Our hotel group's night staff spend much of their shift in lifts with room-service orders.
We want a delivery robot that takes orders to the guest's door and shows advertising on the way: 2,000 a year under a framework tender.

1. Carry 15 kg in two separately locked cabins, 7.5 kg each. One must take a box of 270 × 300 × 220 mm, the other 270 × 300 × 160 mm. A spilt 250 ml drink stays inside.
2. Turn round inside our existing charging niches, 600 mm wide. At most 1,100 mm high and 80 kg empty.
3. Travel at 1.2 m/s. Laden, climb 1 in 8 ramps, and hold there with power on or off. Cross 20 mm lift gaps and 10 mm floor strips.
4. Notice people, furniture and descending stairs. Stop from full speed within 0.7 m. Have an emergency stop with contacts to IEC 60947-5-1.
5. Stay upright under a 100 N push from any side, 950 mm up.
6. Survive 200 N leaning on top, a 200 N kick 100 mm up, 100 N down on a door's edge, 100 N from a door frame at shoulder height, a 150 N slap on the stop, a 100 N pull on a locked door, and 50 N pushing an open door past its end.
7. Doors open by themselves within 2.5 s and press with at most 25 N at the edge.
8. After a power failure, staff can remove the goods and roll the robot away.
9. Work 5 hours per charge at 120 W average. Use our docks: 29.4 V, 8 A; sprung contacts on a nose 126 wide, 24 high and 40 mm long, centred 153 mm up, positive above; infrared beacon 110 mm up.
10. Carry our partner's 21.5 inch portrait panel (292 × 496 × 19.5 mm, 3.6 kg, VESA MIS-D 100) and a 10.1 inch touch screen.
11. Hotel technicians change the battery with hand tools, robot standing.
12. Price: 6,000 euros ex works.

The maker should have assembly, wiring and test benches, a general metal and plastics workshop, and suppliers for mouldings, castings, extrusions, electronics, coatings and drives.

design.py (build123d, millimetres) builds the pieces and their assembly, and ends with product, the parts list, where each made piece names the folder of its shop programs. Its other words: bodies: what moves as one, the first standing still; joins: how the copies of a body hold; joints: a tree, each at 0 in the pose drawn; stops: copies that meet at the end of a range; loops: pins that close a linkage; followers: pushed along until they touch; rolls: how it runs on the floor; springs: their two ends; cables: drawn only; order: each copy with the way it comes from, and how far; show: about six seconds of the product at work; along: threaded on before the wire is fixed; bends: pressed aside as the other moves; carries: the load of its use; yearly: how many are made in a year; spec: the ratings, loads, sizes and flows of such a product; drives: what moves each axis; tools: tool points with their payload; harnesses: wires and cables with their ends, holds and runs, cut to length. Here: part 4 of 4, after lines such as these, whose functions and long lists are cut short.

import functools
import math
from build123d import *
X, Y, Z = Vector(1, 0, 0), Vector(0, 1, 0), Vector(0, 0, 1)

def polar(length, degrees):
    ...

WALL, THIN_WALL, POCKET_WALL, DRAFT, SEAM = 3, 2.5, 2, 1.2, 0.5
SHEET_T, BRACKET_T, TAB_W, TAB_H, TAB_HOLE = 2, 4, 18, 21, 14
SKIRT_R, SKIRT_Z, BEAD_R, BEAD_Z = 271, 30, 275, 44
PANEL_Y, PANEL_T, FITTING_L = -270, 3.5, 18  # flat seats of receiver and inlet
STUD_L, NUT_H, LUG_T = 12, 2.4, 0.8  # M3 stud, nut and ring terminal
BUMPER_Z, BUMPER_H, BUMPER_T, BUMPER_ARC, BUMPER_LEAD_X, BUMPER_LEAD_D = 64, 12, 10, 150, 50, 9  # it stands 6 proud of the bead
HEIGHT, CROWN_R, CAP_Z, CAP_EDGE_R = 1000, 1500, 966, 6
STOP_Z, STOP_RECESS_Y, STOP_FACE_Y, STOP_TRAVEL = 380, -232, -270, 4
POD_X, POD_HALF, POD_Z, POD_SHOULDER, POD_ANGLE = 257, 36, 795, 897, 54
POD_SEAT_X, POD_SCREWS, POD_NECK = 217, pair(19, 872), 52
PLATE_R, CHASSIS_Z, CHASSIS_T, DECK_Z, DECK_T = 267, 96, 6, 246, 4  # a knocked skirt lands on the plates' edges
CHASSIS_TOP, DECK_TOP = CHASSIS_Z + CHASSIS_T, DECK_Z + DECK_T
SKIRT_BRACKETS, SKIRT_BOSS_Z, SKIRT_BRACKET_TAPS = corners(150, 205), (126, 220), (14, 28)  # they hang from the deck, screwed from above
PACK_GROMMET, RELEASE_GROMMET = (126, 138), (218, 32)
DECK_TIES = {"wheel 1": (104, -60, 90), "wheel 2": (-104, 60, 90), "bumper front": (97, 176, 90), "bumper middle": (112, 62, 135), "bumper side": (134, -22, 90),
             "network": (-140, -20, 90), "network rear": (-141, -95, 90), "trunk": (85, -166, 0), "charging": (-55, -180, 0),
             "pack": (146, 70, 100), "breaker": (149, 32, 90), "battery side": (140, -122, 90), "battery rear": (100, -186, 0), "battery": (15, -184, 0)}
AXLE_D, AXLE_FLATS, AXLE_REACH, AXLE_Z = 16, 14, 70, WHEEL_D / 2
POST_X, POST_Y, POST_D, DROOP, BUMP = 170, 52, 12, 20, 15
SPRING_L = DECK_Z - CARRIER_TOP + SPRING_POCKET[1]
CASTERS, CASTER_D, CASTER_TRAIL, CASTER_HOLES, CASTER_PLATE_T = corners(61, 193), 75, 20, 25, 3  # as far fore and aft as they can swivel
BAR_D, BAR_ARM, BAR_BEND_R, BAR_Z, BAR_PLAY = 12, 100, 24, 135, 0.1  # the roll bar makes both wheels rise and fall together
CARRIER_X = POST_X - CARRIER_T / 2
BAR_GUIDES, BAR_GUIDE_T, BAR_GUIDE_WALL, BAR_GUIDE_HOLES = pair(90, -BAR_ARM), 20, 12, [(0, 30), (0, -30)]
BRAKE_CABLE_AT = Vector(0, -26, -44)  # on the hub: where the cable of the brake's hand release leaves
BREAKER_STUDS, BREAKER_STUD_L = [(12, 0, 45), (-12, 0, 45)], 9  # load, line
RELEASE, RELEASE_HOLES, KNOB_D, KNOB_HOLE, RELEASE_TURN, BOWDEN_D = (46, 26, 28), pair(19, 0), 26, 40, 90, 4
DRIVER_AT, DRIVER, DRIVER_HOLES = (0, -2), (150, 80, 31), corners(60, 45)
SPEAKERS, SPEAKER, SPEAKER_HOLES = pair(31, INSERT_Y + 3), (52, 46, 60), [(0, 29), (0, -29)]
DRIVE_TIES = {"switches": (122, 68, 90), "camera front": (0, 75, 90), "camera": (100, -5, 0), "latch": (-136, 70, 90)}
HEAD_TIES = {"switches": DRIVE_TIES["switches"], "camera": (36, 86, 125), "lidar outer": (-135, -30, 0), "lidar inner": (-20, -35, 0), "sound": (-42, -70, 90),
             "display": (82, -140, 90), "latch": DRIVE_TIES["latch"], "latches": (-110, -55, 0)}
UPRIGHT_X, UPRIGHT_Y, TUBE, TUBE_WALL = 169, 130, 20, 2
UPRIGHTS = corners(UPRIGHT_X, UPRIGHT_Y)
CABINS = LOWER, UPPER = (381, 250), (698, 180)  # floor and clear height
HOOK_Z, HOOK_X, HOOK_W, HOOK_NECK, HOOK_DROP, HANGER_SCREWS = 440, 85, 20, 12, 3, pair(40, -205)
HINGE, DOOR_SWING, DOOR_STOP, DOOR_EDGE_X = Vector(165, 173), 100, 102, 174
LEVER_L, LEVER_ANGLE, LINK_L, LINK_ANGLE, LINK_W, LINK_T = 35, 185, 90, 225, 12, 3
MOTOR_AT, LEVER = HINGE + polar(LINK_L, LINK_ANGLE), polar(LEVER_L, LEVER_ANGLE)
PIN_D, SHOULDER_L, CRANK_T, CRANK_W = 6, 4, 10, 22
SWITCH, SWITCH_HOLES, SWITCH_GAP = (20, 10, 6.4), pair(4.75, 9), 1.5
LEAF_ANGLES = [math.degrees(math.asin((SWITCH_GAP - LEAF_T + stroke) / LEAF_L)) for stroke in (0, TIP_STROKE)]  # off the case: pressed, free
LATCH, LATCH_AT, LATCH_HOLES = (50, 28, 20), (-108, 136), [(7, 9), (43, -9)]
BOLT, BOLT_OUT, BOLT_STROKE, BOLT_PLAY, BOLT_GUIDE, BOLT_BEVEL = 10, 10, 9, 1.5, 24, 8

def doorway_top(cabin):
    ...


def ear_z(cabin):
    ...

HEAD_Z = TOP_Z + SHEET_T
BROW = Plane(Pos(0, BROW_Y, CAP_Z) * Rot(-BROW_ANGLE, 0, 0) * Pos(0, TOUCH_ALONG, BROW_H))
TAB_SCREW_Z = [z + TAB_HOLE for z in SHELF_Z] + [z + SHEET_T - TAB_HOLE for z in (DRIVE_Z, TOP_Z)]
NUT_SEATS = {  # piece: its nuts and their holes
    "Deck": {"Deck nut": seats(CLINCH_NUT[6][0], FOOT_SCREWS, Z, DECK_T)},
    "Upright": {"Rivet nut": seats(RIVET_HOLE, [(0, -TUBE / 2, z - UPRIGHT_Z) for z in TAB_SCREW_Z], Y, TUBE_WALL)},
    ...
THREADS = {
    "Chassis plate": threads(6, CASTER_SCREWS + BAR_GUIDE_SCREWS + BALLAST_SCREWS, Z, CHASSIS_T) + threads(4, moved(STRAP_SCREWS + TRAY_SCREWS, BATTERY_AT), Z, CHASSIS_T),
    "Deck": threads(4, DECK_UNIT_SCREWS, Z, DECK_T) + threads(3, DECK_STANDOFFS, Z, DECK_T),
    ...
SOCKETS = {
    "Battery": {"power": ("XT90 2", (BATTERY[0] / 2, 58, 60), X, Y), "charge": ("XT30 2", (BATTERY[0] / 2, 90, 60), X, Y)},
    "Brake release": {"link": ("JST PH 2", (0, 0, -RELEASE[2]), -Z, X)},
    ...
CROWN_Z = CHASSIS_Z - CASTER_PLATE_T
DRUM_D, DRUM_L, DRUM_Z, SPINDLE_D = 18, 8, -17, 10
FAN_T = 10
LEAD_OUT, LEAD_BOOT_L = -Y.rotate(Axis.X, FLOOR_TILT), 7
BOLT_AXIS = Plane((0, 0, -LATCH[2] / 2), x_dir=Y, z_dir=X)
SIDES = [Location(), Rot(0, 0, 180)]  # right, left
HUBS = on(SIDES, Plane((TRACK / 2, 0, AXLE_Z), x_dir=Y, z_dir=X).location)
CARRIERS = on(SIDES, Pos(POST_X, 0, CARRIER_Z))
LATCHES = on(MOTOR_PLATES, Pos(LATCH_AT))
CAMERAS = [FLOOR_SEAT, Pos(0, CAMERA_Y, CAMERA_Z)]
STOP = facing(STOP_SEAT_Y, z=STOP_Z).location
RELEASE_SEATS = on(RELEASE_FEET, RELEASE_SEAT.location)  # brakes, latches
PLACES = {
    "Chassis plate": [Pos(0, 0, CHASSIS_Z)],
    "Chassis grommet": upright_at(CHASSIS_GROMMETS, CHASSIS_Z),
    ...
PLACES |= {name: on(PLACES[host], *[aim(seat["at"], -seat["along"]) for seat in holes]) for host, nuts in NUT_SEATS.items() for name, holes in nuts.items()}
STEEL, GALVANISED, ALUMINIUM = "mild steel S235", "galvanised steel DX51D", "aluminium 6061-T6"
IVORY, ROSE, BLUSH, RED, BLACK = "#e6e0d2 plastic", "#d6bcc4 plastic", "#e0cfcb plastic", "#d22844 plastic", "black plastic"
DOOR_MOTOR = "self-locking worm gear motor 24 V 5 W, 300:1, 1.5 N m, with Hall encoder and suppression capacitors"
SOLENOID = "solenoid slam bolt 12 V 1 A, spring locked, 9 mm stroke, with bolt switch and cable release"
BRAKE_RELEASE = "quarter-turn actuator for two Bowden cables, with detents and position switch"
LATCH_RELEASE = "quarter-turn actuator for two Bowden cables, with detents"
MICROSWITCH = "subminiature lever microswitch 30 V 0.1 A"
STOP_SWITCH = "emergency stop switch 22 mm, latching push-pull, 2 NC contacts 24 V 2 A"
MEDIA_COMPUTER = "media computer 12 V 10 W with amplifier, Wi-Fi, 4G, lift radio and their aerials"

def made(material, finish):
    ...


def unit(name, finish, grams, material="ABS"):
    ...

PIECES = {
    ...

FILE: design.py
    "Breaker screw": {"bought": "ISO7380 M3x6"},
    "Breaker nut": {"bought": "ISO4032 M5"},
    "Release bracket": made(GALVANISED, "zinc steel"),
    "Brake release": unit(BRAKE_RELEASE, BLACK, 45, "PA6"),
    "Brake knob": unit(BRAKE_RELEASE, RED, 8, "PA6"),
    "Latch release": unit(LATCH_RELEASE, BLACK, 40, "PA6"),
    "Latch knob": unit(LATCH_RELEASE, RED, 8, "PA6"),
    "Release screw": {"bought": "ISO7380 M3x6 with thread lock"},
    "Deck": made(STEEL, "black paint"),
    "Deck nut": unit("self-clinching nut M6", "zinc steel", 2.6, "steel"),
    "Deck grommet": unit("snap grommet for a 28 mm hole in 4 mm plate", "black rubber", 3, "rubber"),
    "Deck screw": {"bought": "ISO7380 M6x16 with thread lock"},
    "Ring pillar": made(ALUMINIUM, "aluminium"),
    "Pillar screw": {"bought": "ISO7380 M4x12 with thread lock"},
    "Wheel driver": unit("two-channel servo driver 24 V, 15 A a channel, 30 A peak, CAN, quick-stop input, two brake outputs", "black paint", 430, "aluminium"),
    "Navigation computer": unit("fanless computer 12 V 20 W", "dark grey paint", 750, "aluminium"),
    "Lidar mount": made(GALVANISED, "zinc steel"),
    "Lidar": unit("time-of-flight lidar 25 m, 12 V 2 W", BLACK, 190),
    "Lidar screw": {"bought": "ISO7380 M3x6"},
    "Unit screw": {"bought": "ISO7380 M4x8 with thread lock"},
    "Standoff": unit("hexagon standoff M3 x 8, male and female", "brass", 1.6, "brass"),
    "Power board": made("FR4", "green plastic"),
    "Base board": made("FR4", "green plastic"),
    "Door board": made("FR4", "green plastic"),
    "Board screw": {"bought": "ISO7380 M3x6"},
    "Upright foot": made(STEEL, "black paint"),
    "Upright": made(STEEL, "black paint"),
    "Rivet nut": unit("blind rivet nut M4", "zinc steel", 1.3, "steel") | {"set": True},
    "Foot screw": {"bought": "ISO7380 M6x16 with thread lock"},
    "Front skirt": made("ABS", IVORY),
    "Rear skirt": made("ABS", IVORY),
    "Skirt bracket": made(STEEL, "zinc steel"),
    "Skirt screw": {"bought": "TAPPING 4.2x13"},
    "Bracket screw": {"bought": "ISO7380 M4x10 with thread lock"},
    "Bumper strip": unit("self-adhesive safety contact edge 12 x 10, 8k2 end resistor", "light grey rubber", 80, "rubber EPDM"),
    "Contact holder": made("PC-ABS V0", BLACK),
    "Charging strip": made("brass C260", "nickel"),
    "Strip stud": unit("flush-head self-clinching stud M3 x 12", "nickel", 0.7, "phosphor bronze"),
    "Strip nut": {"bought": "ISO4032 M3"},
    "Terminal nut": {"bought": "ISO4032 M3"},
    "Holder screw": {"bought": "TAPPING 4.2x13"},
    "Dock receiver": unit("infrared docking receiver M12, 3.3 V", BLACK, 8),
    "Receiver nut": unit("panel nut M12 x 1", "nickel", 4, "brass"),
    "Charge inlet": unit("charging socket M16, two pins, 15 A", "nickel", 14, "brass"),
    "Inlet nut": unit("panel nut M16 x 1", "nickel", 4, "brass"),
    "Inlet cap": unit("dust cap for a 20 mm socket flange", "#d9cf9c rubber", 2, "silicone"),
    "Front ring": made("ABS", IVORY),
    "Rear ring": made("ABS", IVORY),
    "Ring nut": unit("press-in nut M4 for plastics", "zinc steel", 0.7, "steel"),
    "Ring screw": {"bought": "ISO7380 M4x8"},
    "Switch bung": unit("blanking plug for a 25 mm hole", "#e6e0d2 rubber", 2, "silicone"),
    "Release bung": unit("blanking plug for a 40 mm hole", "#e6e0d2 rubber", 4, "silicone"),
    "Waist cover": made("ABS", IVORY),
    "Waist screw": {"bought": "ISO7380 M4x10"},
    "Shelf": made(GALVANISED, "zinc steel"),
    "Shelf nut": unit("self-clinching nut M4", "zinc steel", 0.7, "steel"),
    "Drive plate": made(GALVANISED, "zinc steel"),
    "Top plate": made(GALVANISED, "zinc steel"),
    "Head nut": unit("self-clinching nut M4", "zinc steel", 0.7, "steel"),
    "Small head nut": unit("self-clinching nut M3", "zinc steel", 0.4, "steel"),
    "Frame screw": {"bought": "ISO7380 M4x12 with thread lock"},
    "Head grommet": unit("snap grommet for a 28 mm hole in 2 mm plate", "black rubber", 3, "rubber"),
    "Door motor": unit(DOOR_MOTOR, "zinc steel", 165, "zinc"),
    "Door motor shaft": unit(DOOR_MOTOR, "steel", 20, "steel"),
    "Motor screw": {"bought": "ISO7380 M3x6 with thread lock"},
    "Clutch hub": made("stainless steel 303", "stainless steel"),
    "Tolerance ring": unit("tolerance ring 14 x 16 x 10, slips at 2 N m", "stainless steel", 1, "spring steel"),
    "Door crank": made(ALUMINIUM, "aluminium"),
    "Set screw": {"bought": "ISO4026 M4x4 with thread lock"},
    "Door switch": unit(MICROSWITCH, BLACK, 2),
    "Switch lever": unit(MICROSWITCH, "stainless steel", 0.2, "spring steel"),
    "Switch screw": {"bought": "ISO4762 M2x10"},
    "Door latch": unit(SOLENOID, "zinc steel", 125, "steel"),
    "Latch bolt": unit(SOLENOID, "nickel", 25, "steel"),
    "Latch screw": {"bought": "ISO7380 M3x6 with thread lock"},
    "Floor camera": unit("slim stereo depth camera with USB lead, 87 x 58 degrees, 5 V 2 W", BLACK, 45),
    "Depth camera": unit("stereo depth camera, USB, 5 V 2 W", BLACK, 95),
    "Camera screw": {"bought": "ISO7380 M3x6"},
    "Display computer": unit(MEDIA_COMPUTER, "aluminium", 320, "aluminium"),
    "Aerial": unit(MEDIA_COMPUTER, BLACK, 5),
    "Speaker": unit("boxed loudspeaker 8 ohm 10 W", BLACK, 120),
    "Head screw": {"bought": "ISO7380 M4x8"},
    "Fan": unit("fan 40 x 10, 12 V 1 W", BLACK, 15),
    "Fan screw": {"bought": "ISO7380 M3x14"},
    "Pod bracket": made(GALVANISED, "zinc steel"),
    "Side lidar": unit("time-of-flight lidar 12 m, 5 V 1 W", BLACK, 45),
    "Side lidar screw": {"bought": "ISO7380 M3x6"},
    "Pod": made("ABS", IVORY),
    "Pod window": made("acrylic", "#1c1c20 plastic"),
    "Pod screw": {"bought": "TAPPING 4.2x13"},
    "Pod bracket screw": {"bought": "ISO7380 M4x8 with thread lock"},
    "Front shell": made("ABS", ROSE),
    "Shell screw": {"bought": "TAPPING 4.2x13"},
    "Camera surround": made("acrylic", "#14181c plastic"),
    "Lower gasket": made("foam", "dark grey foam"),
    "Upper gasket": made("foam", "dark grey foam"),
    "Lower guard": made("foam", "light grey foam"),
    "Upper guard": made("foam", "light grey foam"),
    "Door seal": made("foam", "dark grey foam"),
    "Lower door": made("ABS", IVORY),
    "Upper door": made("ABS", IVORY),
    "Hinge bracket": made("structural steel S355", "zinc steel"),
    "Door screw": {"bought": "TAPPING 4.2x13"},
    "Strike": made("stainless steel 304", "stainless steel"),
    "Strike screw": {"bought": "TAPPING 4.2x13"},
    "Hinge block": made("aluminium 7075-T6", "aluminium"),
    "Hinge dowel": {"bought": "ISO2338 3x10"},
    "Hinge bush": unit("flanged polymer plain bush 6 x 8 x 12", "dark grey plastic", 0.5, "acetal"),
    "Hinge pin": made("stainless steel 303", "stainless steel"),
    "Hinge clip": {"bought": "DIN6799 5"},
    "Hinge screw": {"bought": "ISO7380 M4x10 with thread lock"},
    "Door link": made(STEEL, "zinc steel"),
    "Link pin": unit("low-head shoulder screw 6 x 4, M4, with thread lock", "stainless steel", 2.5, "stainless steel"),
    "Lower liner": made("ABS", "#e9e9e6 plastic"),
    "Upper liner": made("ABS", "#e9e9e6 plastic"),
    "Bulkhead": made(GALVANISED, "zinc steel"),
    "Bulkhead nut": unit("self-clinching nut M4", "zinc steel", 0.7, "steel"),
    "Bulkhead screw": {"bought": "ISO7380 M4x8 with thread lock"},
    "Liner screw": {"bought": "TAPPING 4.2x13"},
    "Rear shell": made("ABS", ROSE),
    "Display": unit("21.5 inch open-frame display 1920 x 1080 with cover pane, 12 V 20 W", "#7fdcf7 plastic", 3600),
    "Display carrier": made(GALVANISED, "zinc steel"),
    "Display screw": {"bought": "ISO7380 M4x12"},
    "Display bezel": made("ABS", BLUSH),
    "Bezel screw": {"bought": "TAPPING 4.2x16"},
    "Hanger screw": {"bought": "ISO7380 M4x8 with thread lock"},
    "Stop switch": unit(STOP_SWITCH, BLACK, 25),
    "Stop plunger": unit(STOP_SWITCH, RED, 5),
    "Stop switch nut": unit("panel nut M22 x 1", BLACK, 2, "PA6"),
    "Stop cap": made("ABS", RED),
    "Top cap": made("ABS", "#d3d6d0 plastic"),
    "Cap screw": {"bought": "ISO7380 M4x8"},
    "Cap bung": unit("blanking plug for a 13 mm hole", "#d3d6d0 rubber", 0.6, "silicone"),
    "Speaker membrane": made("fabric", "black fabric"),
    "Top insert": made("acrylic", "#14181c plastic"),
    "Touch screen": unit("10.1 inch touch screen with cover glass, USB-C, 5 V 4 W", "#16161a plastic", 620),
}
for name, piece in PIECES.items():
    if "bought" not in piece:
        piece["folder"] = name.lower().replace(" ", "_")
    if name in THREADS:
        piece["threads"] = THREADS[name]


def copies(name, part=1, of=1):
    """The names of a piece's copies, or of one of several equal shares of them."""
    each = len(PLACES[name]) // of
    return [f"{name}-{k + 1}" for k in range((part - 1) * each, part * each)]


def share(part, of, *names):
    return [copy for name in names for copy in copies(name, part, of)]


# ---------------------------------------------------------------- bodies, joints and joins

BODIES, JOINTS, STOPS, LOOPS, SPRINGS, BENDS, FOLLOWERS, DRIVES = {"frame": ["Chassis plate-1"]}, [], [], [], [], [], [], []

for k, side in enumerate(("right", "left"), 1):
    carrier, wheel, slide = f"{side} carrier", f"{side} wheel", f"{side} suspension"
    BODIES[carrier] = share(k, 2, "Wheel carrier", "Carrier bush", "Bar bush", "Axle clamp", "Clamp screw", "Hub stator", "Hub brake", "Hub bearing")
    BODIES[wheel] = share(k, 2, "Hub rotor", "Tyre")
    JOINTS += [{"name": slide, "type": "slide", "on": "frame", "moves": carrier, "at": CARRIERS[k - 1].position, "axis": Z, "range": [-DROOP, BUMP]},
               {"name": wheel, "type": "hinge", "on": carrier, "moves": wheel, "at": HUBS[k - 1].position, "axis": -X}]
    STOPS += [{"joint": slide, "at": -DROOP, "between": [f"Wheel carrier-{k}", f"Buffer-{2 * k}"]},
              {"joint": slide, "at": BUMP, "between": [f"Wheel carrier-{k}", f"Spring guide-{k}"]}]
    BENDS += [[f"Bump spring-{2 * k - n}", other] for n in (0, 1) for other in (f"Wheel carrier-{k}", f"Carrier bush-{4 * k - 2 - n}")]
    DRIVES += [{"joint": wheel, "by": share(k, 2, "Hub stator", "Hub rotor"), "rated": 6.5, "peak": 16, "speed": 1044, "brake": True}]
    seat = PLACES["Suspension spring"][k - 1].position
    SPRINGS += [{"copy": f"Suspension spring-{k}", "from": ["frame", seat + Z * SPRING_L], "to": [carrier, seat]}]

BODIES["roll bar"] = ["Roll bar-1"]
JOINTS += [{"name": "roll bar", "type": "hinge", "on": "right carrier", "moves": "roll bar", "at": [CARRIER_X, 0, BAR_Z], "axis": X}]
LOOPS += [{"between": ["roll bar", "left carrier"], "at": [-CARRIER_X, 0, BAR_Z], "axis": X},
          {"between": ["frame", "roll bar"], "type": "slot", "at": [*BAR_GUIDES[0], BAR_Z], "axis": X, "along": Y}]

for k, (x, y) in enumerate(CASTERS, 1):
    fork, wheel = f"caster swivel {k}", f"caster wheel {k}"
    BODIES[fork], BODIES[wheel] = copies("Caster fork", k, 4), copies("Caster wheel", k, 4)
    JOINTS += [{"name": fork, "type": "hinge", "on": "frame", "moves": fork, "at": [x, y, CROWN_Z], "axis": Z},
               {"name": wheel, "type": "hinge", "on": fork, "moves": wheel, "at": [x, y - CASTER_TRAIL, CASTER_D / 2], "axis": -X}]

for k, (level, cabin) in enumerate(zip(("lower", "upper"), CABINS), 1):
    leaf, crank, link, latch, up = f"{level} door", f"{level} crank", f"{level} link", f"{level} latch", Z * (ear_z(cabin) + SHOULDER_L / 2)
    BODIES[leaf] = [f"{leaf.capitalize()}-1", f"Link pin-{2 * k - 1}", *share(k, 2, "Hinge bracket", "Door screw", "Strike", "Strike screw")]
    BODIES[crank] = [f"Link pin-{2 * k}", *share(k, 2, "Door crank", "Tolerance ring", "Clutch hub", "Door motor shaft", "Set screw")]
    BODIES[latch] = [f"Latch bolt-{k}"]
    BODIES[link] = [f"Door link-{k}"]
    JOINTS += [{"name": latch, "type": "slide", "on": "frame", "moves": latch, "at": LATCHES[k - 1].position + BOLT_AXIS.origin, "axis": X, "range": [0, BOLT_STROKE]},
               {"name": f"{leaf} drive", "type": "hinge", "on": "frame", "moves": crank, "at": MOTOR_AT + up, "axis": -Z, "range": [0, DOOR_STOP],
                "after": {latch: BOLT_STROKE}},
               {"name": link, "type": "hinge", "on": crank, "moves": link, "at": MOTOR_AT + LEVER + up, "axis": Z},
               {"name": leaf, "type": "hinge", "on": "frame", "moves": leaf, "at": HINGE + up, "axis": -Z}]
    STOPS += [{"joint": f"{leaf} drive", "at": DOOR_STOP, "between": [f"Hinge bracket-{k}", f"Hinge block-{2 * k - 1}"]}]
    for end, n, angle in zip(("shut", "open"), (2 * k - 1, 2 * k), LEAF_ANGLES):
        switch, lever = f"{level} {end} switch", f"Switch lever-{n}"
        BODIES[switch] = [lever]
        JOINTS += [{"name": switch, "type": "hinge", "on": "frame", "moves": switch, "at": PLACES["Switch lever"][n - 1].position, "axis": Z,
                    "range": [angle - LEAF_ANGLES[1], angle]}]
        FOLLOWERS += [{"joint": switch, "between": [lever, f"Door crank-{k}"], "toward": -1}]
    LOOPS += [{"between": [link, leaf], "at": HINGE + LEVER + up, "axis": Z}]
    DRIVES += [{"joint": f"{leaf} drive", "by": share(k, 2, "Door motor", "Door motor shaft"), "rated": 1.5, "peak": 2, "speed": 50},
               {"joint": latch, "by": share(k, 2, "Door latch", "Latch bolt"), "rated": 4, "peak": 8, "speed": 150}]

BODIES["stop button"] = ["Stop plunger-1", "Stop cap-1"]
JOINTS += [{"name": "stop button", "type": "slide", "on": "frame", "moves": "stop button", "at": STOP.position, "axis": Y, "range": [0, STOP_TRAVEL],
            "holds_by": ["Stop switch-1", "Stop plunger-1"]}]

for what, seat in zip(("Brake", "Latch"), RELEASE_SEATS):
    knob = f"{what.lower()} release"
    BODIES[knob] = [f"{what} knob-1"]
    JOINTS += [{"name": knob, "type": "hinge", "on": "frame", "moves": knob, "at": seat.position, "axis": Plane(seat).z_dir, "range": [0, RELEASE_TURN],
                "holds_by": [f"{what} release-1", f"{what} knob-1"]}]


def joined(name, hosts, how):
    """Joins a piece's copies, in equal shares, to the hosts."""
    return [[copy, host, how] for k, host in enumerate(hosts, 1) for copy in copies(name, k, len(hosts))]


JOINS = [
    *joined("Upright", copies("Upright foot"), "weld"),  # MIG fillet all round
    *joined("Carrier bush", copies("Wheel carrier"), "glue"),  # retaining compound
    *joined("Ring nut", ["Front ring-1"], "press"),
    *joined("Hinge bush", copies("Hinge block"), "press"),
    *joined("Hinge dowel", copies("Hinge block"), "press"),
    *joined("Bar bush", copies("Wheel carrier"), "press"),
    *joined("Bar guide sleeve", copies("Bar guide"), "press"),
    # rubber that grips by its own stretch or squeeze
    *joined("Buffer", copies("Guide post"), "press"),
    *joined("Bump spring", copies("Guide post"), "press"),
    *joined("Switch bung", ["Rear ring-1"], "press"),
    *joined("Release bung", ["Front ring-1"], "press"),
    *joined("Cap bung", ["Top cap-1"], "press"),
    *joined("Inlet cap", ["Charge inlet-1"], "press"),
    # the clutch turns as one up to 2 N m
    *joined("Tolerance ring", copies("Clutch hub"), "press"),
    *joined("Tolerance ring", copies("Door crank"), "press"),
    # clinched: the sheet flows into a knurl and an undercut
    *joined("Strip stud", copies("Charging strip"), "press"),
    *[join for host, nuts in NUT_SEATS.items() for name in nuts for join in joined(name, copies(host), "stake" if name == "Rivet nut" else "press")],
    # the lower lip snaps through the hole
    *joined("Chassis grommet", ["Chassis plate-1"], "snap"),
    *joined("Deck grommet", ["Deck-1"], "snap"),
    *joined("Head grommet", ["Top plate-1"], "snap"),
    # acrylic adhesive
    *joined("Pod window", copies("Pod"), "glue"),
    *joined("Stop cap", ["Stop plunger-1"], "glue"),
    # adhesive tape
    *joined("Battery pad", ["Battery strap-1"], "glue"),
    *joined("Bumper strip", ["Front skirt-1"], "glue"),
    *joined("Door seal", ["Front shell-1"], "glue"),
    *joined("Lower guard", ["Front shell-1"], "glue"),
    *joined("Upper guard", ["Front shell-1"], "glue"),
    *joined("Camera surround", ["Front shell-1"], "glue"),
    *joined("Lower gasket", ["Front shell-1"], "glue"),
    *joined("Upper gasket", ["Front shell-1"], "glue"),
    *joined("Speaker membrane", ["Top cap-1"], "glue"),
    *joined("Top insert", ["Speaker membrane-1"], "glue"),
    *joined("Touch screen", ["Top cap-1"], "glue"),
]


# ---------------------------------------------------------------- order of assembly

def put(what, way=None, travel=40):
    """A step; what is a group, a piece (all its copies) or a list of copies."""
    names = what if isinstance(what, list) else [what] if what[0] == "@" else copies(what)
    return {"put": names} if way is None else {"put": names, "from": way, "travel": travel}


def group(name, *steps):
    return {"group": name, "steps": list(steps)}


def drive_unit(k, out):
    mine = functools.partial(share, k, 2)
    return group(f"drive unit {k}", put(mine("Wheel carrier")), put(mine("Carrier bush")[:2], Z), put(mine("Carrier bush")[2:], -Z), put(mine("Bar bush"), -out),
                 put(mine("Hub stator", "Hub brake", "Hub bearing", "Hub rotor", "Tyre"), out, 60), put(mine("Axle clamp"), -out, 60), put(mine("Clamp screw"), -Z, 110))


def upright_steps(k):
    return [group(f"upright {k}", put([f"Upright foot-{k}"]), put([f"Upright-{k}"], Z), put(copies("Rivet nut", k, 4), -Y if k < 3 else Y)), put(f"@upright {k}", Z, 130)]


def skirt_steps(k, inward):
    return [put(copies("Skirt bracket", k, 2), inward, 260), put(copies("Skirt screw", k, 2), inward, 260)]


def storey_steps(what, level):
    """A plate goes down between the uprights, and its four tabs are screwed to them."""
    screws = copies("Frame screw", level, 4)
    return [put(what, Z, HEAD_Z + 60 - TAB_SCREW_Z[level - 1]), put(screws[:2], -Y), put(screws[2:], Y)]


def shelf_steps(k):
    return [group(f"shelf {k}", put([f"Shelf-{k}"]), put(copies("Shelf nut", k, 2), Y)), *storey_steps(f"@shelf {k}", k)]


def clutch_steps(k):
    return group(f"clutch {k}", put([f"Clutch hub-{k}"]), put([f"Tolerance ring-{k}"], Z), put([f"Door crank-{k}"], Z))


def door_drive_steps(k, camera):
    mine, view = functools.partial(share, k, 2), Plane(CAMERAS[k - 1]).y_dir
    return [put(mine("Door motor", "Door motor shaft"), Z), put(mine("Motor screw"), -Z), put(f"@clutch {k}", -Z),
            put(mine("Set screw"), polar(1, LEVER_ANGLE + 90), 15), put(mine("Door switch", "Switch lever"), -Z), put(mine("Switch screw"), -Z),
            put(mine("Door latch", "Latch bolt"), -Z), put(mine("Latch screw"), Z), put(camera, view), put(mine("Camera screw"), -view, 20)]


def pod_steps(k, out):
    mine = functools.partial(share, k, 2)
    return [group(f"pod cover {k}", put(mine("Pod")), put(mine("Pod window"), -out, 60)),
            group(f"pod {k}", put(mine("Pod bracket")), put(mine("Side lidar"), out), put(mine("Side lidar screw"), -out, 70),
                  put(f"@pod cover {k}", out, 70), put(mine("Pod screw"), -out, 80)),
            put(f"@pod {k}", out, 40)]


def door_steps(k, leaf):
    mine = functools.partial(share, k, 2)
    blocks = [group(f"hinge block {n}", put([f"Hinge block-{n}"]), put([f"Hinge bush-{n}"], way), put(copies("Hinge dowel", n, 4), -Y))
              for n, way in ((2 * k - 1, Z), (2 * k, -Z))]
    return [*blocks,
            group(f"door {k}", put(mine("Hinge bracket")), *[put("@" + block["group"], X) for block in blocks],
                  put(mine("Hinge pin")[:1], Z), put(mine("Hinge pin")[1:], -Z), put(mine("Hinge clip"), X, 20),
                  put(mine("Door link"), Z), put(mine("Link pin")[:1], Z), put(leaf, Y), put(mine("Door screw"), -Y, 100),
                  put(mine("Strike"), -Y, 100), put(mine("Strike screw"), -Y, 100)),
            put(f"@door {k}", Y, 170) | {"aside": {f"Latch bolt-{k}": X * BOLT_STROKE}},
            {"put": mine("Hinge screw"), "path": [Y * -45, X * -60, Y * -340]}, put(mine("Link pin")[1:], -Z)]


ORDER = [
    drive_unit(1, X), drive_unit(2, -X), group("axle", put("Roll bar"), put("@drive unit 1", X), put("@drive unit 2", -X)),
    *[group(f"bar guide {k}", put([f"Bar guide-{k}"]), put(copies("Bar guide sleeve", k, 2), Z)) for k in (1, 2)],
    put("Chassis plate"), put("Chassis grommet", Z), put("Buffer", Z), put("@axle", Z, 120), put("Guide post", Z, 120),
    put("@bar guide 1", -Y, 60), put("@bar guide 2", -Y, 60), put("Bar guide screw", Z, 110),
    put("Deck spacer", Z, 170), put("Chassis screw", -Z, 110), put("Bump spring", Z, 60), put("Suspension spring", Z, 110),
    put("Battery tray", Z, 170), put("Tray screw", Z, 170),
    group("deck", put("Deck"), put("Deck nut", -Z), put("Deck grommet", Z), put("Ring pillar", Z), put("Pillar screw", -Z),
          put("Spring guide", -Z), put("Guide screw", Z, 120)),
    put("@deck", Z, 80), put("Deck screw", Z, 120),
    group("lidar", put("Lidar mount"), put("Lidar", Z), put("Lidar screw", -Z, 70)),
    *[group(f"release {k}", put([f"Release bracket-{k}"]), put([f"{what} release-1", f"{what} knob-1"], -out), put(copies("Release screw", k, 2), out))
      for k, what, out in ((1, "Brake", X), (2, "Latch", -X))],
    put("@lidar", Z, 100), put("Wheel driver", Z, 120), put("Navigation computer", Z, 120), put("Breaker bracket", Z, 120),
    put("@release 1", Z, 120), put("@release 2", Z, 120), put("Unit screw", Z, 130),
    {"put": ["Breaker-1"], "path": [X * -15, Z * 120]}, put("Breaker screw", X), put("Breaker nut", -X, 20),
    # the pack goes in as it does in service: from the front, with the front ring and the front skirt off
    group("strap", put("Battery strap"), put("Battery pad", -Z, 120)), put("Battery", Y, 330), put("@strap", Y, 330), put("Strap screw", Z),
    put(copies("Standoff")[:8], Z, 130), put(["Power board-1", "Base board-1"], Z, 120), put(copies("Board screw")[:8], Z, 120),
    *[step for k in (1, 2, 3, 4) for step in upright_steps(k)], put("Foot screw", Z, 700),
    # the base lies on a stand until its casters are on
    group("front skirt", put("Front skirt"), put("Bumper strip", Y, 220), *skirt_steps(1, -Y)),
    *[group(f"strip {k}", put([f"Charging strip-{k}"]), put(copies("Strip stud", k, 2), -Y)) for k in (1, 2)],
    group("contacts", put("Contact holder"), put("@strip 1", -Y), put("@strip 2", -Y), put("Strip nut", Y), put("Terminal nut", Y)),
    group("rear skirt", put("Rear skirt"), put("@contacts", Y, 280), put("Holder screw", Y, 280), put("Dock receiver", -Y), put("Receiver nut", Y, 280),
          put("Charge inlet", -Y), put("Inlet nut", Y, 280), put("Inlet cap", -Y), *skirt_steps(2, Y)),
    put("@rear skirt", -Y, 280), put(copies("Bracket screw", 2, 2), Z, 100), put("@front skirt", Y, 280), put(copies("Bracket screw", 1, 2), Z, 100),
    put("Ballast", -Z), put("Ballast screw", -Z, 100),
    *[put(share(k, 4, "Caster plate", "Caster fork", "Caster wheel"), -Z) for k in (1, 2, 3, 4)], put("Caster screw", -Z, 100),
    put("Waist cover", Z, 580), put("Waist screw", Z),
    *shelf_steps(1), clutch_steps(1),
    group("drive plate", put("Drive plate"), *door_drive_steps(1, "Floor camera")), *storey_steps("@drive plate", 3),
    *shelf_steps(2), clutch_steps(2),
    group("top plate", put("Top plate"), put("Head nut", -Z), put("Small head nut", -Z), put("Head grommet", Z), *door_drive_steps(2, "Depth camera")),
    *storey_steps("@top plate", 4),
    put(share(1, 1, "Display computer", "Aerial"), Z), put("Speaker", Z), put("Head screw", Z, 80), put("Fan", Z, 70), put("Fan screw", Z, 70),
    put(copies("Standoff", 3, 3), Z, 70), put("Door board", Z, 70), put(copies("Board screw", 3, 3), Z, 70),
    *pod_steps(1, X), *pod_steps(2, -X), put("Pod bracket screw", Z, 80),
    group("front", put("Front shell"), put(["Lower gasket-1", "Upper gasket-1"], -Y, 170)),
    put("@front", Y, 290), put("Shell screw", -Y), put("Camera surround", Y, 70),
    put("Door seal", Y, 110), put(["Lower guard-1", "Upper guard-1"], Y, 110),
    *door_steps(1, "Lower door"), *door_steps(2, "Upper door"),
    group("bulkhead", put("Bulkhead"), put("Bulkhead nut", -Z)),
    put("Lower liner", -Y, 440), put("Upper liner", -Y, 440), put("@bulkhead", -Y, 100), put("Bulkhead screw", -Y, 100), put("Liner screw", -Y, 100),
    group("back", put("Rear shell"), put("Display", -Y), put("Display carrier", Y, 240), put("Display screw", Y, 240),
          put("Display bezel", -Y), put("Bezel screw", Y, 250), put(["Stop switch-1", "Stop plunger-1"], -Y, 70), put("Stop switch nut", Y, 240), put("Stop cap", -Y)),
    {"put": ["@back"], "path": [Z * HOOK_DROP, Y * -290]}, put("Hanger screw", Z, 90),
    put("Top cap", Z, 80), put("Cap screw", Z, 100), put("Cap bung", Z), put("Speaker membrane", Z), put("Top insert", Z), put("Touch screen", BROW.z_dir),
    # the service covers go on last
    group("front ring", put("Front ring"), *[put([nut], Plane(at).z_dir) for nut, at in zip(copies("Ring nut"), PLACES["Ring nut"])]),
    put("@front ring", Y, 310), put("Rear ring", -Y, 290),
    *[put([copy], Plane(at).z_dir) for name in ("Ring screw", "Switch bung", "Release bung") for copy, at in zip(copies(name), PLACES[name])],
]


# ---------------------------------------------------------------- wiring

CAN = ["CANH", "CANL", "GND"]
TRUNK = ["+24V", "GND", "ARMED"]
BOARD_LINK = ["+3V3", "GND", "SDA", "SCL", "STOP", "CHARGE_OFF", "RUN1", "RUN2", "MID_SENSE", "DRIVE_SENSE"]
LATCH_NETS = [[supply, f"LATCH{k}", f"BOLT{k}", "GND"] for k, supply in ((1, "+12V"), (2, "+12V_LCD"))]


def door_nets(k):
    return [f"MOTOR_A{k}", f"MOTOR_B{k}", "+3V3", "GND", f"ENC_A{k}", f"ENC_B{k}", f"SHUT{k}", "GND", f"OPEN{k}", "GND"]


CONNECTORS = {  # housing, and the nets from pin 1 on
    "Power board": {"J1": ("XT90-M", ["GND", "PACK"]), "J2": ("XT90-F", ["GND", "DRIVE"]), "J3": ("XT30", ["GND", "STRIPS"]), "J4": ("XT30", ["GND", "CORD"]),
                    "J5": ("VH", TRUNK), "J6": ("XH", ["+12V", "GND"]), "J7": ("XH", ["CONTROL", "ARMED", "STOP", "GND"]), "J8": ("PH", BOARD_LINK),
                    "J9": ("PH", ["ARMED", "GND"]), "J10": ("XT30", ["GND", "PORT"])},
    "Base board": {"J1": ("PH", BOARD_LINK), "J2": ("PH", CAN), "J3": ("XH", CAN), "J4": ("PH", ["TXD", "RXD", "GND", None, None]),
                   "J5": ("PH", ["BUMPER", "GND", "RELEASED", "GND", None, None]), "J6": ("PH", ["+3V3", "GND", "DOCK", None])},
    "Door board": {"J1": ("VH", TRUNK), "J2": ("XH", CAN), "J3": ("PH", door_nets(1)), "J4": ("PH", door_nets(2)),
                   "J5": ("XH", ["+12V_LCD", "GND"]), "J6": ("XH", ["+12V", "+12V", "GND", "GND"]), "J7": ("PH", ["+12V", "GND"]),
                   "J8": ("PH", ["+5V", "GND", "LIDAR1", "GND"]), "J9": ("PH", ["+5V", "GND", "LIDAR2", "GND"]),
                   "J10": ("PH", sum(LATCH_NETS, []))},
}


def header(board, reference):
    return {"board": f"{board} board-1", "ref": reference, "keyed": "labelled sleeve"}


def terminal(name, by, at, out, row=X, k=1):
    """A cable's end on a copy; at, out and row are in the piece's own frame."""
    place = PLACES[name][k - 1]
    point, out, row = ((place * Pos(v)).position for v in (at, out, row))
    return {"on": f"{name}-{k}", "by": by, "at": point, "out": out - place.position, "row": row - place.position}


def plug(name, socket="link", k=1):
    return terminal(name, *SOCKETS[name][socket], k) | {"keyed": "labelled sleeve"}


def inline(by, at, out, mates, row=X):
    return {"by": by, "at": at, "out": out, "row": row, "mates": mates}


def plate_tie(plate, tie, z):
    x, y, heading = tie
    return {"tie": f"{plate}-1", "at": PLACES[plate][0].position + (x, y, z), "along": polar(1, heading)}


def upright_tie(k, off, z):
    """A tie round an upright; off is the bundle's distance from the tube's front (+) or rear (-) face."""
    return {"tie": f"Upright-{k}", "at": Vector(*UPRIGHTS[k - 1], z) + Y * (off + math.copysign(TUBE / 2, off)), "along": Z}


def driver_tape(x):
    return {"tape": {"by": "tape", "on": "Wheel driver-1", "at": [x, 10, DECK_TOP + DRIVER[2] + 1.6], "along": Y}}


def skirt_wall(radius, z):
    return Vector(BUMPER_LEAD_X, math.sqrt(radius ** 2 - BUMPER_LEAD_X ** 2), z)


def breakout(at, along):
    return {"at": at, "along": along}


def covered(cover, *via):
    return {"via": list(via), "cover": cover}


def wires(a, b, nets, size, colours, amps, first=1):
    """Pin for pin from end a, where they start at the pin first, to end b."""
    return [[net, f"{a}.{first + n}", f"{b}.{n + 1}", f"{size} {colour}", amps] for n, (net, colour) in enumerate(zip(nets, colours.split()))]


def harness(name, after, ends, runs, holds=None, **conductors):
    return {"name": name, "after": after, "ends": ends, "holds": holds or {}, "runs": runs, **conductors}


def jumper(name, after, a, b, way, *conductors, holds=None, cover="twisted"):
    return harness(name, after, {"a": a, "b": b}, [covered(cover, "a", *way, "b")], holds, wires=wires("a", "b", *conductors))


def ready_made(name, after, a, b, way, kind, d, amps, holds=None):
    return harness(name, after, {"a": a, "b": b}, [["a", *way, "b"]], holds, cables=[{"kind": kind, "d": d, "from": "a", "to": "b", "amps": amps}])


def wheel_harness(k, side):
    """The motor's own lead: out of the hollow axle, in a loop that takes the suspension's travel clear of the chassis plate, and up through the deck."""
    at = lambda x, y, z: [side * x, side * y, z]
    phases, feedback = [f"{net}{k}" for net in "UVW"], [f"{net}_W{k}" for net in ("5V", "0V", "ENC_A", "ENC_B", "HALL_U", "HALL_V", "HALL_W", "NTC")]
    return harness(f"Wheel motor {k}", BOARDS_IN,
                   {"motor": terminal("Hub stator", "lead", (0, 0, -AXLE_REACH), -Z, k=k),
                    **{end: plug("Wheel driver", f"{end} {k}") for end in ("phases", "encoder", "brake")}},
                   [covered("braid", "motor", 225, at(114, -10, 103), at(104, -50, 140), at(104, -86, 205), "tie"),
                    covered("braid", "tie", 168, at(110, -18, 233), at(112, 0, 250), at(108, 8, 300), "fork"),
                    ["fork", 57, "phases"], ["fork", 60, "encoder"], ["fork", 70, "brake"]],
                   {"tie": plate_tie("Deck", DECK_TIES[f"wheel {k}"], -4), "fork": breakout([side * 82, 8, 322], X)},
                   wires=wires("motor", "phases", phases, "AWG16 silicone", "yellow green blue", 10)
                   + wires("motor", "encoder", feedback, "AWG28 flex", "red black white grey yellow green blue violet", 0.1, first=4)
                   + wires("motor", "brake", [f"BRAKE_A{k}", f"BRAKE_B{k}"], "AWG26 flex", "brown orange", 0.3, first=12))


def door_harness(k, plate, runs, holds):
    nets = door_nets(k)
    shut, opened = (terminal("Door switch", "solder", (0, SWITCH_GAP + SWITCH[1], -SWITCH[2] / 2), Y, k=n) | {"pitch": 7, "after": f"Door switch-{n}"} for n in (2 * k - 1, 2 * k))
    return harness(f"Door {k}", HEAD_IN, {"board": header("Door", f"J{2 + k}"), "motor": plug("Door motor", k=k), "shut": shut, "open": opened},
                   [covered("twisted", "shut", 60, "tie"), covered("twisted", "open", 85, PLACES[plate][0].position + (140, 115, -4), "tie"), *runs],
                   {"tie": plate_tie(plate, DRIVE_TIES["switches"], -1.5), **holds},
                   wires=wires("board", "motor", nets, "AWG26", "red white blue black yellow green", 0.3)
                   + wires("board", "shut", nets[6:], "AWG26", "grey black", 0.01, first=7) + wires("board", "open", nets[8:], "AWG26", "violet black", 0.01, first=9))


def side_lidar_harness(k, way, holds):
    bend, top = ((SIDES[k - 1] * Pos(x, 0, z)).position for x, z in ((POD_SEAT_X + 4, HEAD_Z), (UPRIGHT_X + 20, HEAD_Z + SHEET_T + 1.6)))
    return jumper(f"Side lidar {k}", f"@pod {k}", plug("Side lidar", k=k) | {"after": f"Side lidar-{k}"}, header("Door", f"J{7 + k}"), [95, bend, "tape", *way],
                  CONNECTORS["Door board"][f"J{7 + k}"][1], "AWG26", "red black white black", 0.2, cover="sleeve",
                  holds={"tape": {"by": "tape", "on": f"Pod bracket-{k}", "at": top, "along": X}, **holds})


BOARDS_IN, HEAD_IN = "Board screw-8", "Board screw-12"
STRIP_PLUG_AT, BUMPER_PLUG_AT, BUMPER_PLUG_OUT = (12, -215, 195), (80, 232, 268), polar(1, -45)
RISER_PITCH = 130
RISER_Z = {f"riser {n + 1}": 340 + n * RISER_PITCH for n in range(5)}
RISER = [step for tie in RISER_Z for step in (RISER_PITCH, tie)][1:]

# Rails
#   PACK    25.2 V, 30 A   battery, through the 30 A breaker, to the power board, on 6 mm2 ("Battery")
#   DRIVE   25.2 V, 25 A   25 A fuse and two relays in series, to the wheel driver, on 6 mm2 ("Drive supply"). The base board closes the first, lets 22 ohm
#                          charge the driver, then closes the second; it reads the voltage behind each, and won't start on a welded contact ("Board link")
#   CHARGE  29.4 V, 10 A   strips or inlet, each through an ideal diode so that neither is ever live ("Strips", "Charging"); then cut-off relay, 12 A fuse
#                          and gauge, to the pack's own charge port ("Battery"). It meets no other rail, so with the breaker off only the pack is fed
#   +24V    25.2 V, 5 A    fuse, to the base's converter and up to the door board ("Trunk")
#   ARMED   25.2 V, 1 A    +24V through a 1 A fuse (CONTROL) and the stop button: door bridges and the driver's stop input ("Stop", "Trunk", "Drive stop")
#                          On a stop the driver brakes at 2 m/s2 for 0.6 s at most, or down a ramp at 0.7 m/s2 for 0.86 s; 0.9 s after ARMED falls a timer drops both relays,
#                          whatever the controller does, and the brakes' springs hold the wheels
#   +12V    3 A each       one converter on the power board ("Navigation supply"), two on the door board ("Computer supply", "Display supply")
#   +5V, +3V3              regulators on the boards, for controllers, encoders and side lidars
# Loads and inputs
#   hub motors, their encoders and Hall sensors   wheel driver          "Wheel motor 1", "Wheel motor 2"; commands by "Drive bus"
#   hub brakes, 24 V 0.3 A to release             wheel driver          "Wheel motor 1", "Wheel motor 2"
#   door motors, encoders and end switches        door board's bridges  "Door 1", "Door 2"; commands by "Trunk"
#   door latches, 1 A each, and bolt switches     door board            "Latches"
#   stop button's second contact                  base board            "Stop", "Board link"
#   bumper, brake release switch, dock receiver   base board            "Bumper lead", "Bumper", "Dock receiver"
#   lidar                                         navigation computer   "Lidar"; "Serial" to the base board, "Network" to the head
#   side lidars, fan                              door board            "Side lidar 1", "Side lidar 2", "Fan"
#   cameras, display, touch screen, speakers      display computer      "Camera 1", "Camera 2", "Video", "Touch", "Sound"
HARNESSES = [
    harness("Battery", BOARDS_IN,
            {"pack": plug("Battery", "power"), "port": plug("Battery", "charge"), "board": header("Power", "J1"), "charger": header("Power", "J10"),
             **{end: terminal("Breaker", "ring M5", out * 5 + stud, out, Z) | {"after": "Breaker screw-2"} for end, stud, out in zip(("load", "line"), BREAKER_STUDS, (-Y, Y))}},
            [["pack", 70, "low fork"], ["port", 84, "low fork"], covered("braid", "low fork", 148, [*PACK_GROMMET, 250], [134, 118, 280], "pack tie", 39, "breaker"),
             ["breaker", 93, [168, 6, 268], [192, -17, 278], "line"], covered("braid", "breaker", 156, [148, -45, 256], "battery side"), ["load", 106, [162, -84, 283], "battery side"],
             covered("braid", "battery side", 90, [132, -170, 257], "battery rear", 86, "battery", 58, "fork"),
             ["fork", 115, [-50, -170, 322], "board"], ["fork", 95, [-85, -172, 298], "charger"]],
            {"low fork": breakout([*PACK_GROMMET, 212], Z), "fork": breakout([-35, -190, 275], Vector(-1, 0, 1).normalized()),
             "pack tie": plate_tie("Deck", DECK_TIES["pack"], DECK_T + 6),
             **{tie: plate_tie("Deck", DECK_TIES[tie], DECK_T + 6) for tie in ("breaker", "battery side", "battery rear", "battery")}},
            wires=[["GND", "pack.1", "board.1", "6 mm2 silicone black", 30], ["CELLS", "pack.2", "line.1", "6 mm2 silicone red", 30],
                   ["PACK", "load.1", "board.2", "6 mm2 silicone red", 30], *wires("port", "charger", ["GND", "PORT"], "AWG16 silicone", "black orange", 10)]),
    jumper("Drive supply", BOARDS_IN, header("Power", "J2"), plug("Wheel driver", "power"), [125, [-40, -48, 340]], ["GND", "DRIVE"], "6 mm2 silicone", "black red", 25, cover="braid"),
    jumper("Drive stop", BOARDS_IN, header("Power", "J9"), plug("Wheel driver", "stop"), [85, [-60, -55, 305]], ["ARMED", "GND"], "AWG24", "orange black", 0.01),
    wheel_harness(1, 1),
    wheel_harness(2, -1),
    jumper("Board link", BOARDS_IN, header("Power", "J8"), header("Base", "J1"), [75, [22, -103, 292]], BOARD_LINK, "AWG26", "red black blue yellow white green orange brown grey violet", 0.1, cover="tape"),
    jumper("Drive bus", BOARDS_IN, header("Base", "J2"), plug("Wheel driver", "bus"), [120, [58, -58, 304]], CAN, "AWG26", "yellow green black", 0.05),
    jumper("Serial", BOARDS_IN, header("Base", "J4"), plug("Navigation computer", "serial"), [140, [40, -75, 295], [10, -35, 288], "tape", 90, [10, 60, 313]],
           ["TXD", "RXD", "GND"], "AWG26", "white blue black", 0.01, holds=driver_tape(10)),
    jumper("Navigation supply", BOARDS_IN, header("Power", "J6"), plug("Navigation computer", "power"), [105, [-6, -55, 294], "tape", 95, [-10, 60, 318]],
           ["+12V", "GND"], "AWG22", "red black", 1.9, holds=driver_tape(-5)),
    jumper("Lidar", BOARDS_IN, plug("Navigation computer", "lidar"), plug("Lidar"), [85, [0, 135, 323]],
           ["+12V", "GND", "SCAN_TX", "SCAN_RX"], "AWG26", "red black white blue", 0.2),

    harness("Strips", "@rear skirt",
            {"plus": terminal("Strip nut", "ring M3", (0, 0, NUT_H), X, Z, 1) | {"out": -X, "after": "Strip nut-1"},
             "minus": terminal("Strip nut", "ring M3", (0, 0, NUT_H), X, Z, 3) | {"out": -X, "after": "Strip nut-3"},
             "plug": inline("XT30 2", STRIP_PLUG_AT, -Z, "Charging.strips")},
            [["plus", 50, [18, -226, 160], "plug"], ["minus", 62, [12, -224, 150], "plug"]],
            wires=[["GND", "minus.1", "plug.1", "AWG16 silicone black", 10], ["STRIPS", "plus.1", "plug.2", "AWG16 silicone red", 10]]),
    harness("Charging", "@rear skirt",
            {"strips": inline("XT30 2", STRIP_PLUG_AT, Z, "Strips.plug"), "inlet": plug("Charge inlet"), "dock": header("Power", "J3"), "cord": header("Power", "J4")},
            [["strips", 90, [0, -200, 232], "deck"], ["inlet", 152, [0, -215, 88], [-4, -195, 135], "tie"],
             covered("braid", "tie", 88, [-16, -182, 228], "deck", 170, [-96, -186, 236], [-114, -188, 250], [-122, -165, 298], "fork"),
             ["fork", 75, [-120, -92, 312], "dock"], ["fork", 54, "cord"]],
            {"tie": {"tie": "Deck spacer-5", "at": [0, -184.5, 190], "along": Z}, "deck": plate_tie("Deck", DECK_TIES["charging"], -4.2),
             "fork": breakout([-118, -125, 308], Y)},
            wires=[wire for *ends, net in (("strips", "dock", "STRIPS"), ("inlet", "cord", "CORD")) for wire in wires(*ends, ["GND", net], "AWG16 silicone", "black red", 10)]),
    jumper("Dock receiver", "@rear skirt", terminal("Dock receiver", "M8 3", (0, 0, -FITTING_L), -Z), header("Base", "J6"),
           [285, [22, -200, 118], [44, -204, 170], [40, -210, 248], [56, -175, 292]], ["+3V3", "GND", "DOCK"], "AWG26", "red black white", 0.01, cover="sleeve"),
    jumper("Bumper lead", "@front skirt", terminal("Bumper strip", "lead", skirt_wall(SKIRT_R, 0), -Y), inline("JST SM 2", BUMPER_PLUG_AT, -BUMPER_PLUG_OUT, "Bumper.edge", Z),
           [75, [50, 251, 76], "low", 95, "high", 68, [52, 254, 258]], ["BUMPER", "GND"], "AWG26", "brown blue", 0.01, cover="sleeve",
           holds={tape: {"by": "tape", "on": "Front skirt-1", "at": skirt_wall(SKIRT_R - WALL - 1.6, z), "along": Z} for tape, z in zip(("low", "high"), SKIRT_BOSS_Z)}),
    harness("Bumper", "@front skirt",
            {"edge": inline("JST SM 2", BUMPER_PLUG_AT, BUMPER_PLUG_OUT, "Bumper lead.b", Z), "release": plug("Brake release"), "board": header("Base", "J5")},
            [covered("sleeve", "edge", 55, "front", 120, [97, 110, 252], "middle", 93, [133, 20, 252], "side"),
             covered("sleeve", "release", 125, [165, 28, 290], [136, 8, 268], "side"), covered("sleeve", "side", 145, [132, -85, 275], [128, -122, 290], "board")],
            {tie: plate_tie("Deck", DECK_TIES[f"bumper {tie}"], DECK_T + 2) for tie in ("front", "middle", "side")},
            wires=wires("board", "edge", ["BUMPER", "GND"], "AWG26", "brown blue", 0.01) + wires("board", "release", ["RELEASED", "GND"], "AWG26", "white black", 0.01, first=3)),
    harness("Trunk", HEAD_IN,
            {"supply": header("Power", "J5"), "bus": header("Base", "J3"), "head supply": header("Door", "J1"), "head bus": header("Door", "J2")},
            [covered("twisted", "supply", 125, [18, -142, 296], [45, -164, 262], "deck", 140, [150, -168, 280], "riser 1"),
             covered("twisted", "bus", 115, [128, -118, 305], [152, -146, 316], "riser 1"),
             covered("braid", *RISER, 125, [166, -140, 935], "fork"), covered("twisted", "fork", 45, "head supply"), covered("twisted", "fork", 85, [138, -72, 962], "head bus")],
            {"deck": plate_tie("Deck", DECK_TIES["trunk"], DECK_T + 2), **{tie: upright_tie(3, -3, z) for tie, z in RISER_Z.items()},
             "fork": breakout([146, -112, 960], polar(1, 120))},
            wires=wires("supply", "head supply", TRUNK, "AWG20", "red black orange", 3.3) + wires("bus", "head bus", CAN, "AWG24", "yellow green black", 0.05)),
    ready_made("Network", HEAD_IN, plug("Navigation computer", "network"), plug("Display computer", "network"),
               [150, [-130, 65, 270], "network", 76, "network rear", 125, [-148, -144, 285], *RISER, 272, [-165, -125, 942], [-168, -50, 945], [-165, 10, 928]], "Cat6", 4, 0.1,
               {tie: plate_tie("Deck", DECK_TIES[tie], DECK_T + 2.2) for tie in ("network", "network rear")} | {tie: upright_tie(4, -2.2, z) for tie, z in RISER_Z.items()}),
    door_harness(1, "Drive plate",
                 [covered("sleeve", "tie", 135, [140, 32, 658], [168, 20, 668], "fork"), covered("sleeve", "motor", 105, [125, 14, 682], [162, 14, 686], "fork"),
                  covered("braid", "fork", 190, "riser", 225, [164, -62, 912], [135, -18, 956], "board")],
                 {"fork": breakout([169, 12, 712], Z), "riser": upright_tie(3, 2.6, 830)}),
    door_harness(2, "Top plate",
                 [covered("sleeve", "tie", 110, [134, 36, 906], [128, 18, 926], "fork"), ["motor", 40, "fork"], covered("braid", "fork", 42, "board")],
                 {"fork": breakout([96, 2, 938], Vector(-1, -1, 1).normalized())}),
    harness("Latches", HEAD_IN,
            {"board": header("Door", "J10"),
             **{level: terminal("Door latch", "lead", (LATCH[0] / 2, -LATCH[1] / 2, -5), -Y, k=k) for k, level in ((1, "lower"), (2, "upper"))}},
            [covered("sleeve", "lower", 82, "lower tie", 275, [-150, 20, 656], [-168, 0, 680], [-169, -30, 730], "riser", 165, [-166, -66, 912], "tie"),
             covered("sleeve", "upper", 82, "upper tie", 175, [-150, -20, 902], [-160, -46, 912], "tie"), covered("tape", "tie", 180, [-40, -48, 940], [20, -22, 952], "board")],
            {"lower tie": plate_tie("Drive plate", DRIVE_TIES["latch"], -2.2), "upper tie": plate_tie("Top plate", HEAD_TIES["latch"], -2.2),
             "riser": upright_tie(4, 2.3, 830), "tie": plate_tie("Top plate", HEAD_TIES["latches"], SHEET_T + 2.8)},
            wires=wires("board", "lower", LATCH_NETS[0], "AWG24", "red blue grey black", 1) + wires("board", "upper", LATCH_NETS[1], "AWG24", "orange white violet black", 1, first=5)),
    ready_made("Camera 1", HEAD_IN, terminal("Floor camera", "lead", LEAD_OUT * LEAD_BOOT_L, LEAD_OUT) | {"after": "@drive plate"}, plug("Display computer", "camera 1"),
               [122, "camera front", 148, [25, 15, 672], "camera", 445, [150, -8, 676], [170, -8, 705], [174, 20, 790], [166, 30, 880], [144, 28, 912], [105, 26, 946]], "USB cable", 3.5, 0.4,
               {tie: plate_tie("Drive plate", DRIVE_TIES[tie], SHEET_T + 2) | {"after": "@drive plate"} for tie in ("camera front", "camera")}),
    ready_made("Camera 2", HEAD_IN, plug("Depth camera"), plug("Display computer", "camera 2"),
               [66, "tie", 120, [58, 58, 897], [74, 49, 912]], "USB cable", 3.5, 0.4, {"tie": plate_tie("Top plate", HEAD_TIES["camera"], -2)}),
    jumper("Computer supply", HEAD_IN, header("Door", "J6"), plug("Display computer", "power"), [100, [4, -42, 950], [-14, -14, 932]],
           CONNECTORS["Door board"]["J6"][1], "AWG22", "red red black black", 0.8, cover="tape"),
    jumper("Fan", HEAD_IN, terminal("Fan", "lead", (20, 0, FAN_T / 2), X, Y), header("Door", "J7"), [135, [-50, -90, 926], [4, -74, 945]], ["+12V", "GND"], "AWG26", "red black", 0.1),
    harness("Sound", HEAD_IN,
            {"amplifier": plug("Display computer", "sound"),
             **{side: terminal("Speaker", "lead", (-15, SPEAKER[1] / 2, 8), Y, k=k) for k, side in ((1, "right"), (2, "left"))}},
            [covered("tape", "amplifier", 90, [-41, -30, 924], "tie"), covered("twisted", "tie", 90, [-15, -100, 917], "right"), covered("twisted", "tie", 60, "left")],
            {"tie": plate_tie("Top plate", HEAD_TIES["sound"], SHEET_T + 2.2)},
            wires=wires("amplifier", "right", ["R+", "R-"], "AWG24", "red black", 1) + wires("amplifier", "left", ["L+", "L-"], "AWG24", "white black", 1, first=3)),
    side_lidar_harness(1, [90, [160, -6, 922], [138, -30, 944]], {}),
    side_lidar_harness(2, [70, [-165, -4, 918], "outer", 118, "inner", 62, [8, -33, 940]],
                       {tie: plate_tie("Top plate", HEAD_TIES[f"lidar {tie}"], SHEET_T + 1.9) for tie in ("outer", "inner")}),
    jumper("Stop", "Liner screw-8", header("Power", "J7"), plug("Stop switch", "contacts"), [175, [10, -155, 310], [20, -195, 325]],
           CONNECTORS["Power board"]["J7"][1], "AWG22", "red orange white black", 0.1, cover="yellow sleeve"),
    jumper("Display supply", "@back", header("Door", "J5"), plug("Display", "power"), [115, [112, -84, 952], [88, -112, 930], "tie", 88], ["+12V_LCD", "GND"], "AWG22", "red black", 1.7,
           holds={"tie": plate_tie("Top plate", HEAD_TIES["display"], SHEET_T + 2)}),
    ready_made("Video", "@back", plug("Display computer", "video"), plug("Display", "video"), [210, [-76, -104, 950]], "HDMI cable", 4.5, 0.05),
    ready_made("Touch", "@back", plug("Display computer", "touch"), plug("Touch screen"), [175, [-112, -50, 938], [-100, -50, 975]], "USB cable", 3.5, 0.8),
]


# ---------------------------------------------------------------- release cables

def bowden(start, way, seat, k, enters):
    """From its start, along the way, into one of the two sockets of a release; it enters going up or down."""
    socket = (seat * Pos(BOWDEN_D * (3 - 2 * k), -enters.Z * RELEASE[1] / 2, DRUM_Z)).position
    return {"d": BOWDEN_D, "finish": BLACK, "through": [start, *[["frame", *point] for point in way], ["frame", socket - enters * 28, enters], ["frame", socket, enters]]}


def brake_cable(k, side, *way):
    hub = HUBS[k - 1]
    return bowden([f"{side} carrier", (hub * Pos(BRAKE_CABLE_AT)).position, -Plane(hub).z_dir], way, RELEASE_SEATS[0], k, Z)


def latch_cable(k, y):
    """Over the liner, and down the left cable bay."""
    start = (LATCHES[k - 1] * Pos(LATCH[0] - 7, -LATCH[1] / 2, -14)).position
    way = [([-105, y + 12, start.Z], polar(1, 215)), ([-140, y, start.Z], -X), ([-172, y, start.Z - 35], -Z), ([-176, y, 450], -Z)]
    return bowden(["frame", start, -Y], way, RELEASE_SEATS[1], k, -Z)


CABLES = [  # the brakes' cables bow to take the suspension's travel
    brake_cable(1, "right", ([108, 20, 100], Z), ([116, 68, 180], (0.3, 0.6, 0.7)), ([175, 90, 208], X), ([216, 62, 214], (0.1, -0.9, 0.3))),
    brake_cable(2, "left", ([-108, -20, 100], Z), ([-104, -30, 180], Z), ([-50, -5, 228], polar(1, 30)), ([170, 80, 222], X), ([208, 52, 220], polar(1, 300))),
    latch_cable(1, 28),
    latch_cable(2, 38),
]


product = {
    "name": "Hotel delivery robot",
    "yearly": 2000,
    "pieces": PIECES,
    "bodies": BODIES,
    "joins": JOINS,
    "joints": JOINTS,
    "stops": STOPS,
    "loops": LOOPS,
    "springs": SPRINGS,
    "bends": BENDS,
    "followers": FOLLOWERS,
    "drives": DRIVES,
    "rolls": {"along": Y, "wheels": [["right wheel", "Tyre-1"], ["left wheel", "Tyre-2"],
                                     *[[f"caster wheel {k}", *copies("Caster wheel", k, 4)] for k in (1, 2, 3, 4)]]},
    "tools": [{"on": f"{level} liner-1", "at": [0, 0, floor], "payload_kg": 7.5} for level, (floor, _) in zip(("Lower", "Upper"), CABINS)],
    "carries": [{"on": ["Lower liner-1", "Upper liner-1"], "newtons": 150}],
    "harnesses": HARNESSES,
    "cables": CABLES,
    "order": ORDER,
    "show": [
        {"move": {"roll": 500}, "seconds": 1.5},
        {"move": {"upper latch": BOLT_STROKE, "lower latch": BOLT_STROKE}, "seconds": 0.2},
        {"move": {"upper door drive": DOOR_SWING}, "seconds": 2},
        {"move": {"lower door drive": DOOR_SWING}, "seconds": 2},
        {"move": {"upper door drive": 0, "lower door drive": 0}, "seconds": 2},
        {"move": {"upper latch": 0, "lower latch": 0}, "seconds": 0.2},
        {"move": {"roll": 0}, "seconds": 1.5},
    ],
    "spec": {"size": [2 * BEAD_R, 2 * BEAD_R, HEIGHT], "grams": 79000, "volts": 25.2, "watts": 120, "run_hours": 5,
             "loads": [{"on": "Stop cap-1", "newtons": 150, "way": Y, "at": [0, STOP_FACE_Y, STOP_Z]},  # a slap
                       {"on": "Top cap-1", "newtons": 200, "way": -Z, "at": [0, -40, HEIGHT]},  # a leaning hand
                       {"on": "Lower door-1", "newtons": 100, "way": -Z, "at": [-150, 180, doorway_top(LOWER)]},
                       {"on": "Pod-1", "newtons": 100, "way": -Y, "at": [POD_X - 10, POD_HALF, POD_SHOULDER - 20]},  # a door frame
                       {"on": "Front skirt-1", "newtons": 200, "way": -Y, "at": [0, SKIRT_R, CHASSIS_TOP]}]},  # a foot
}
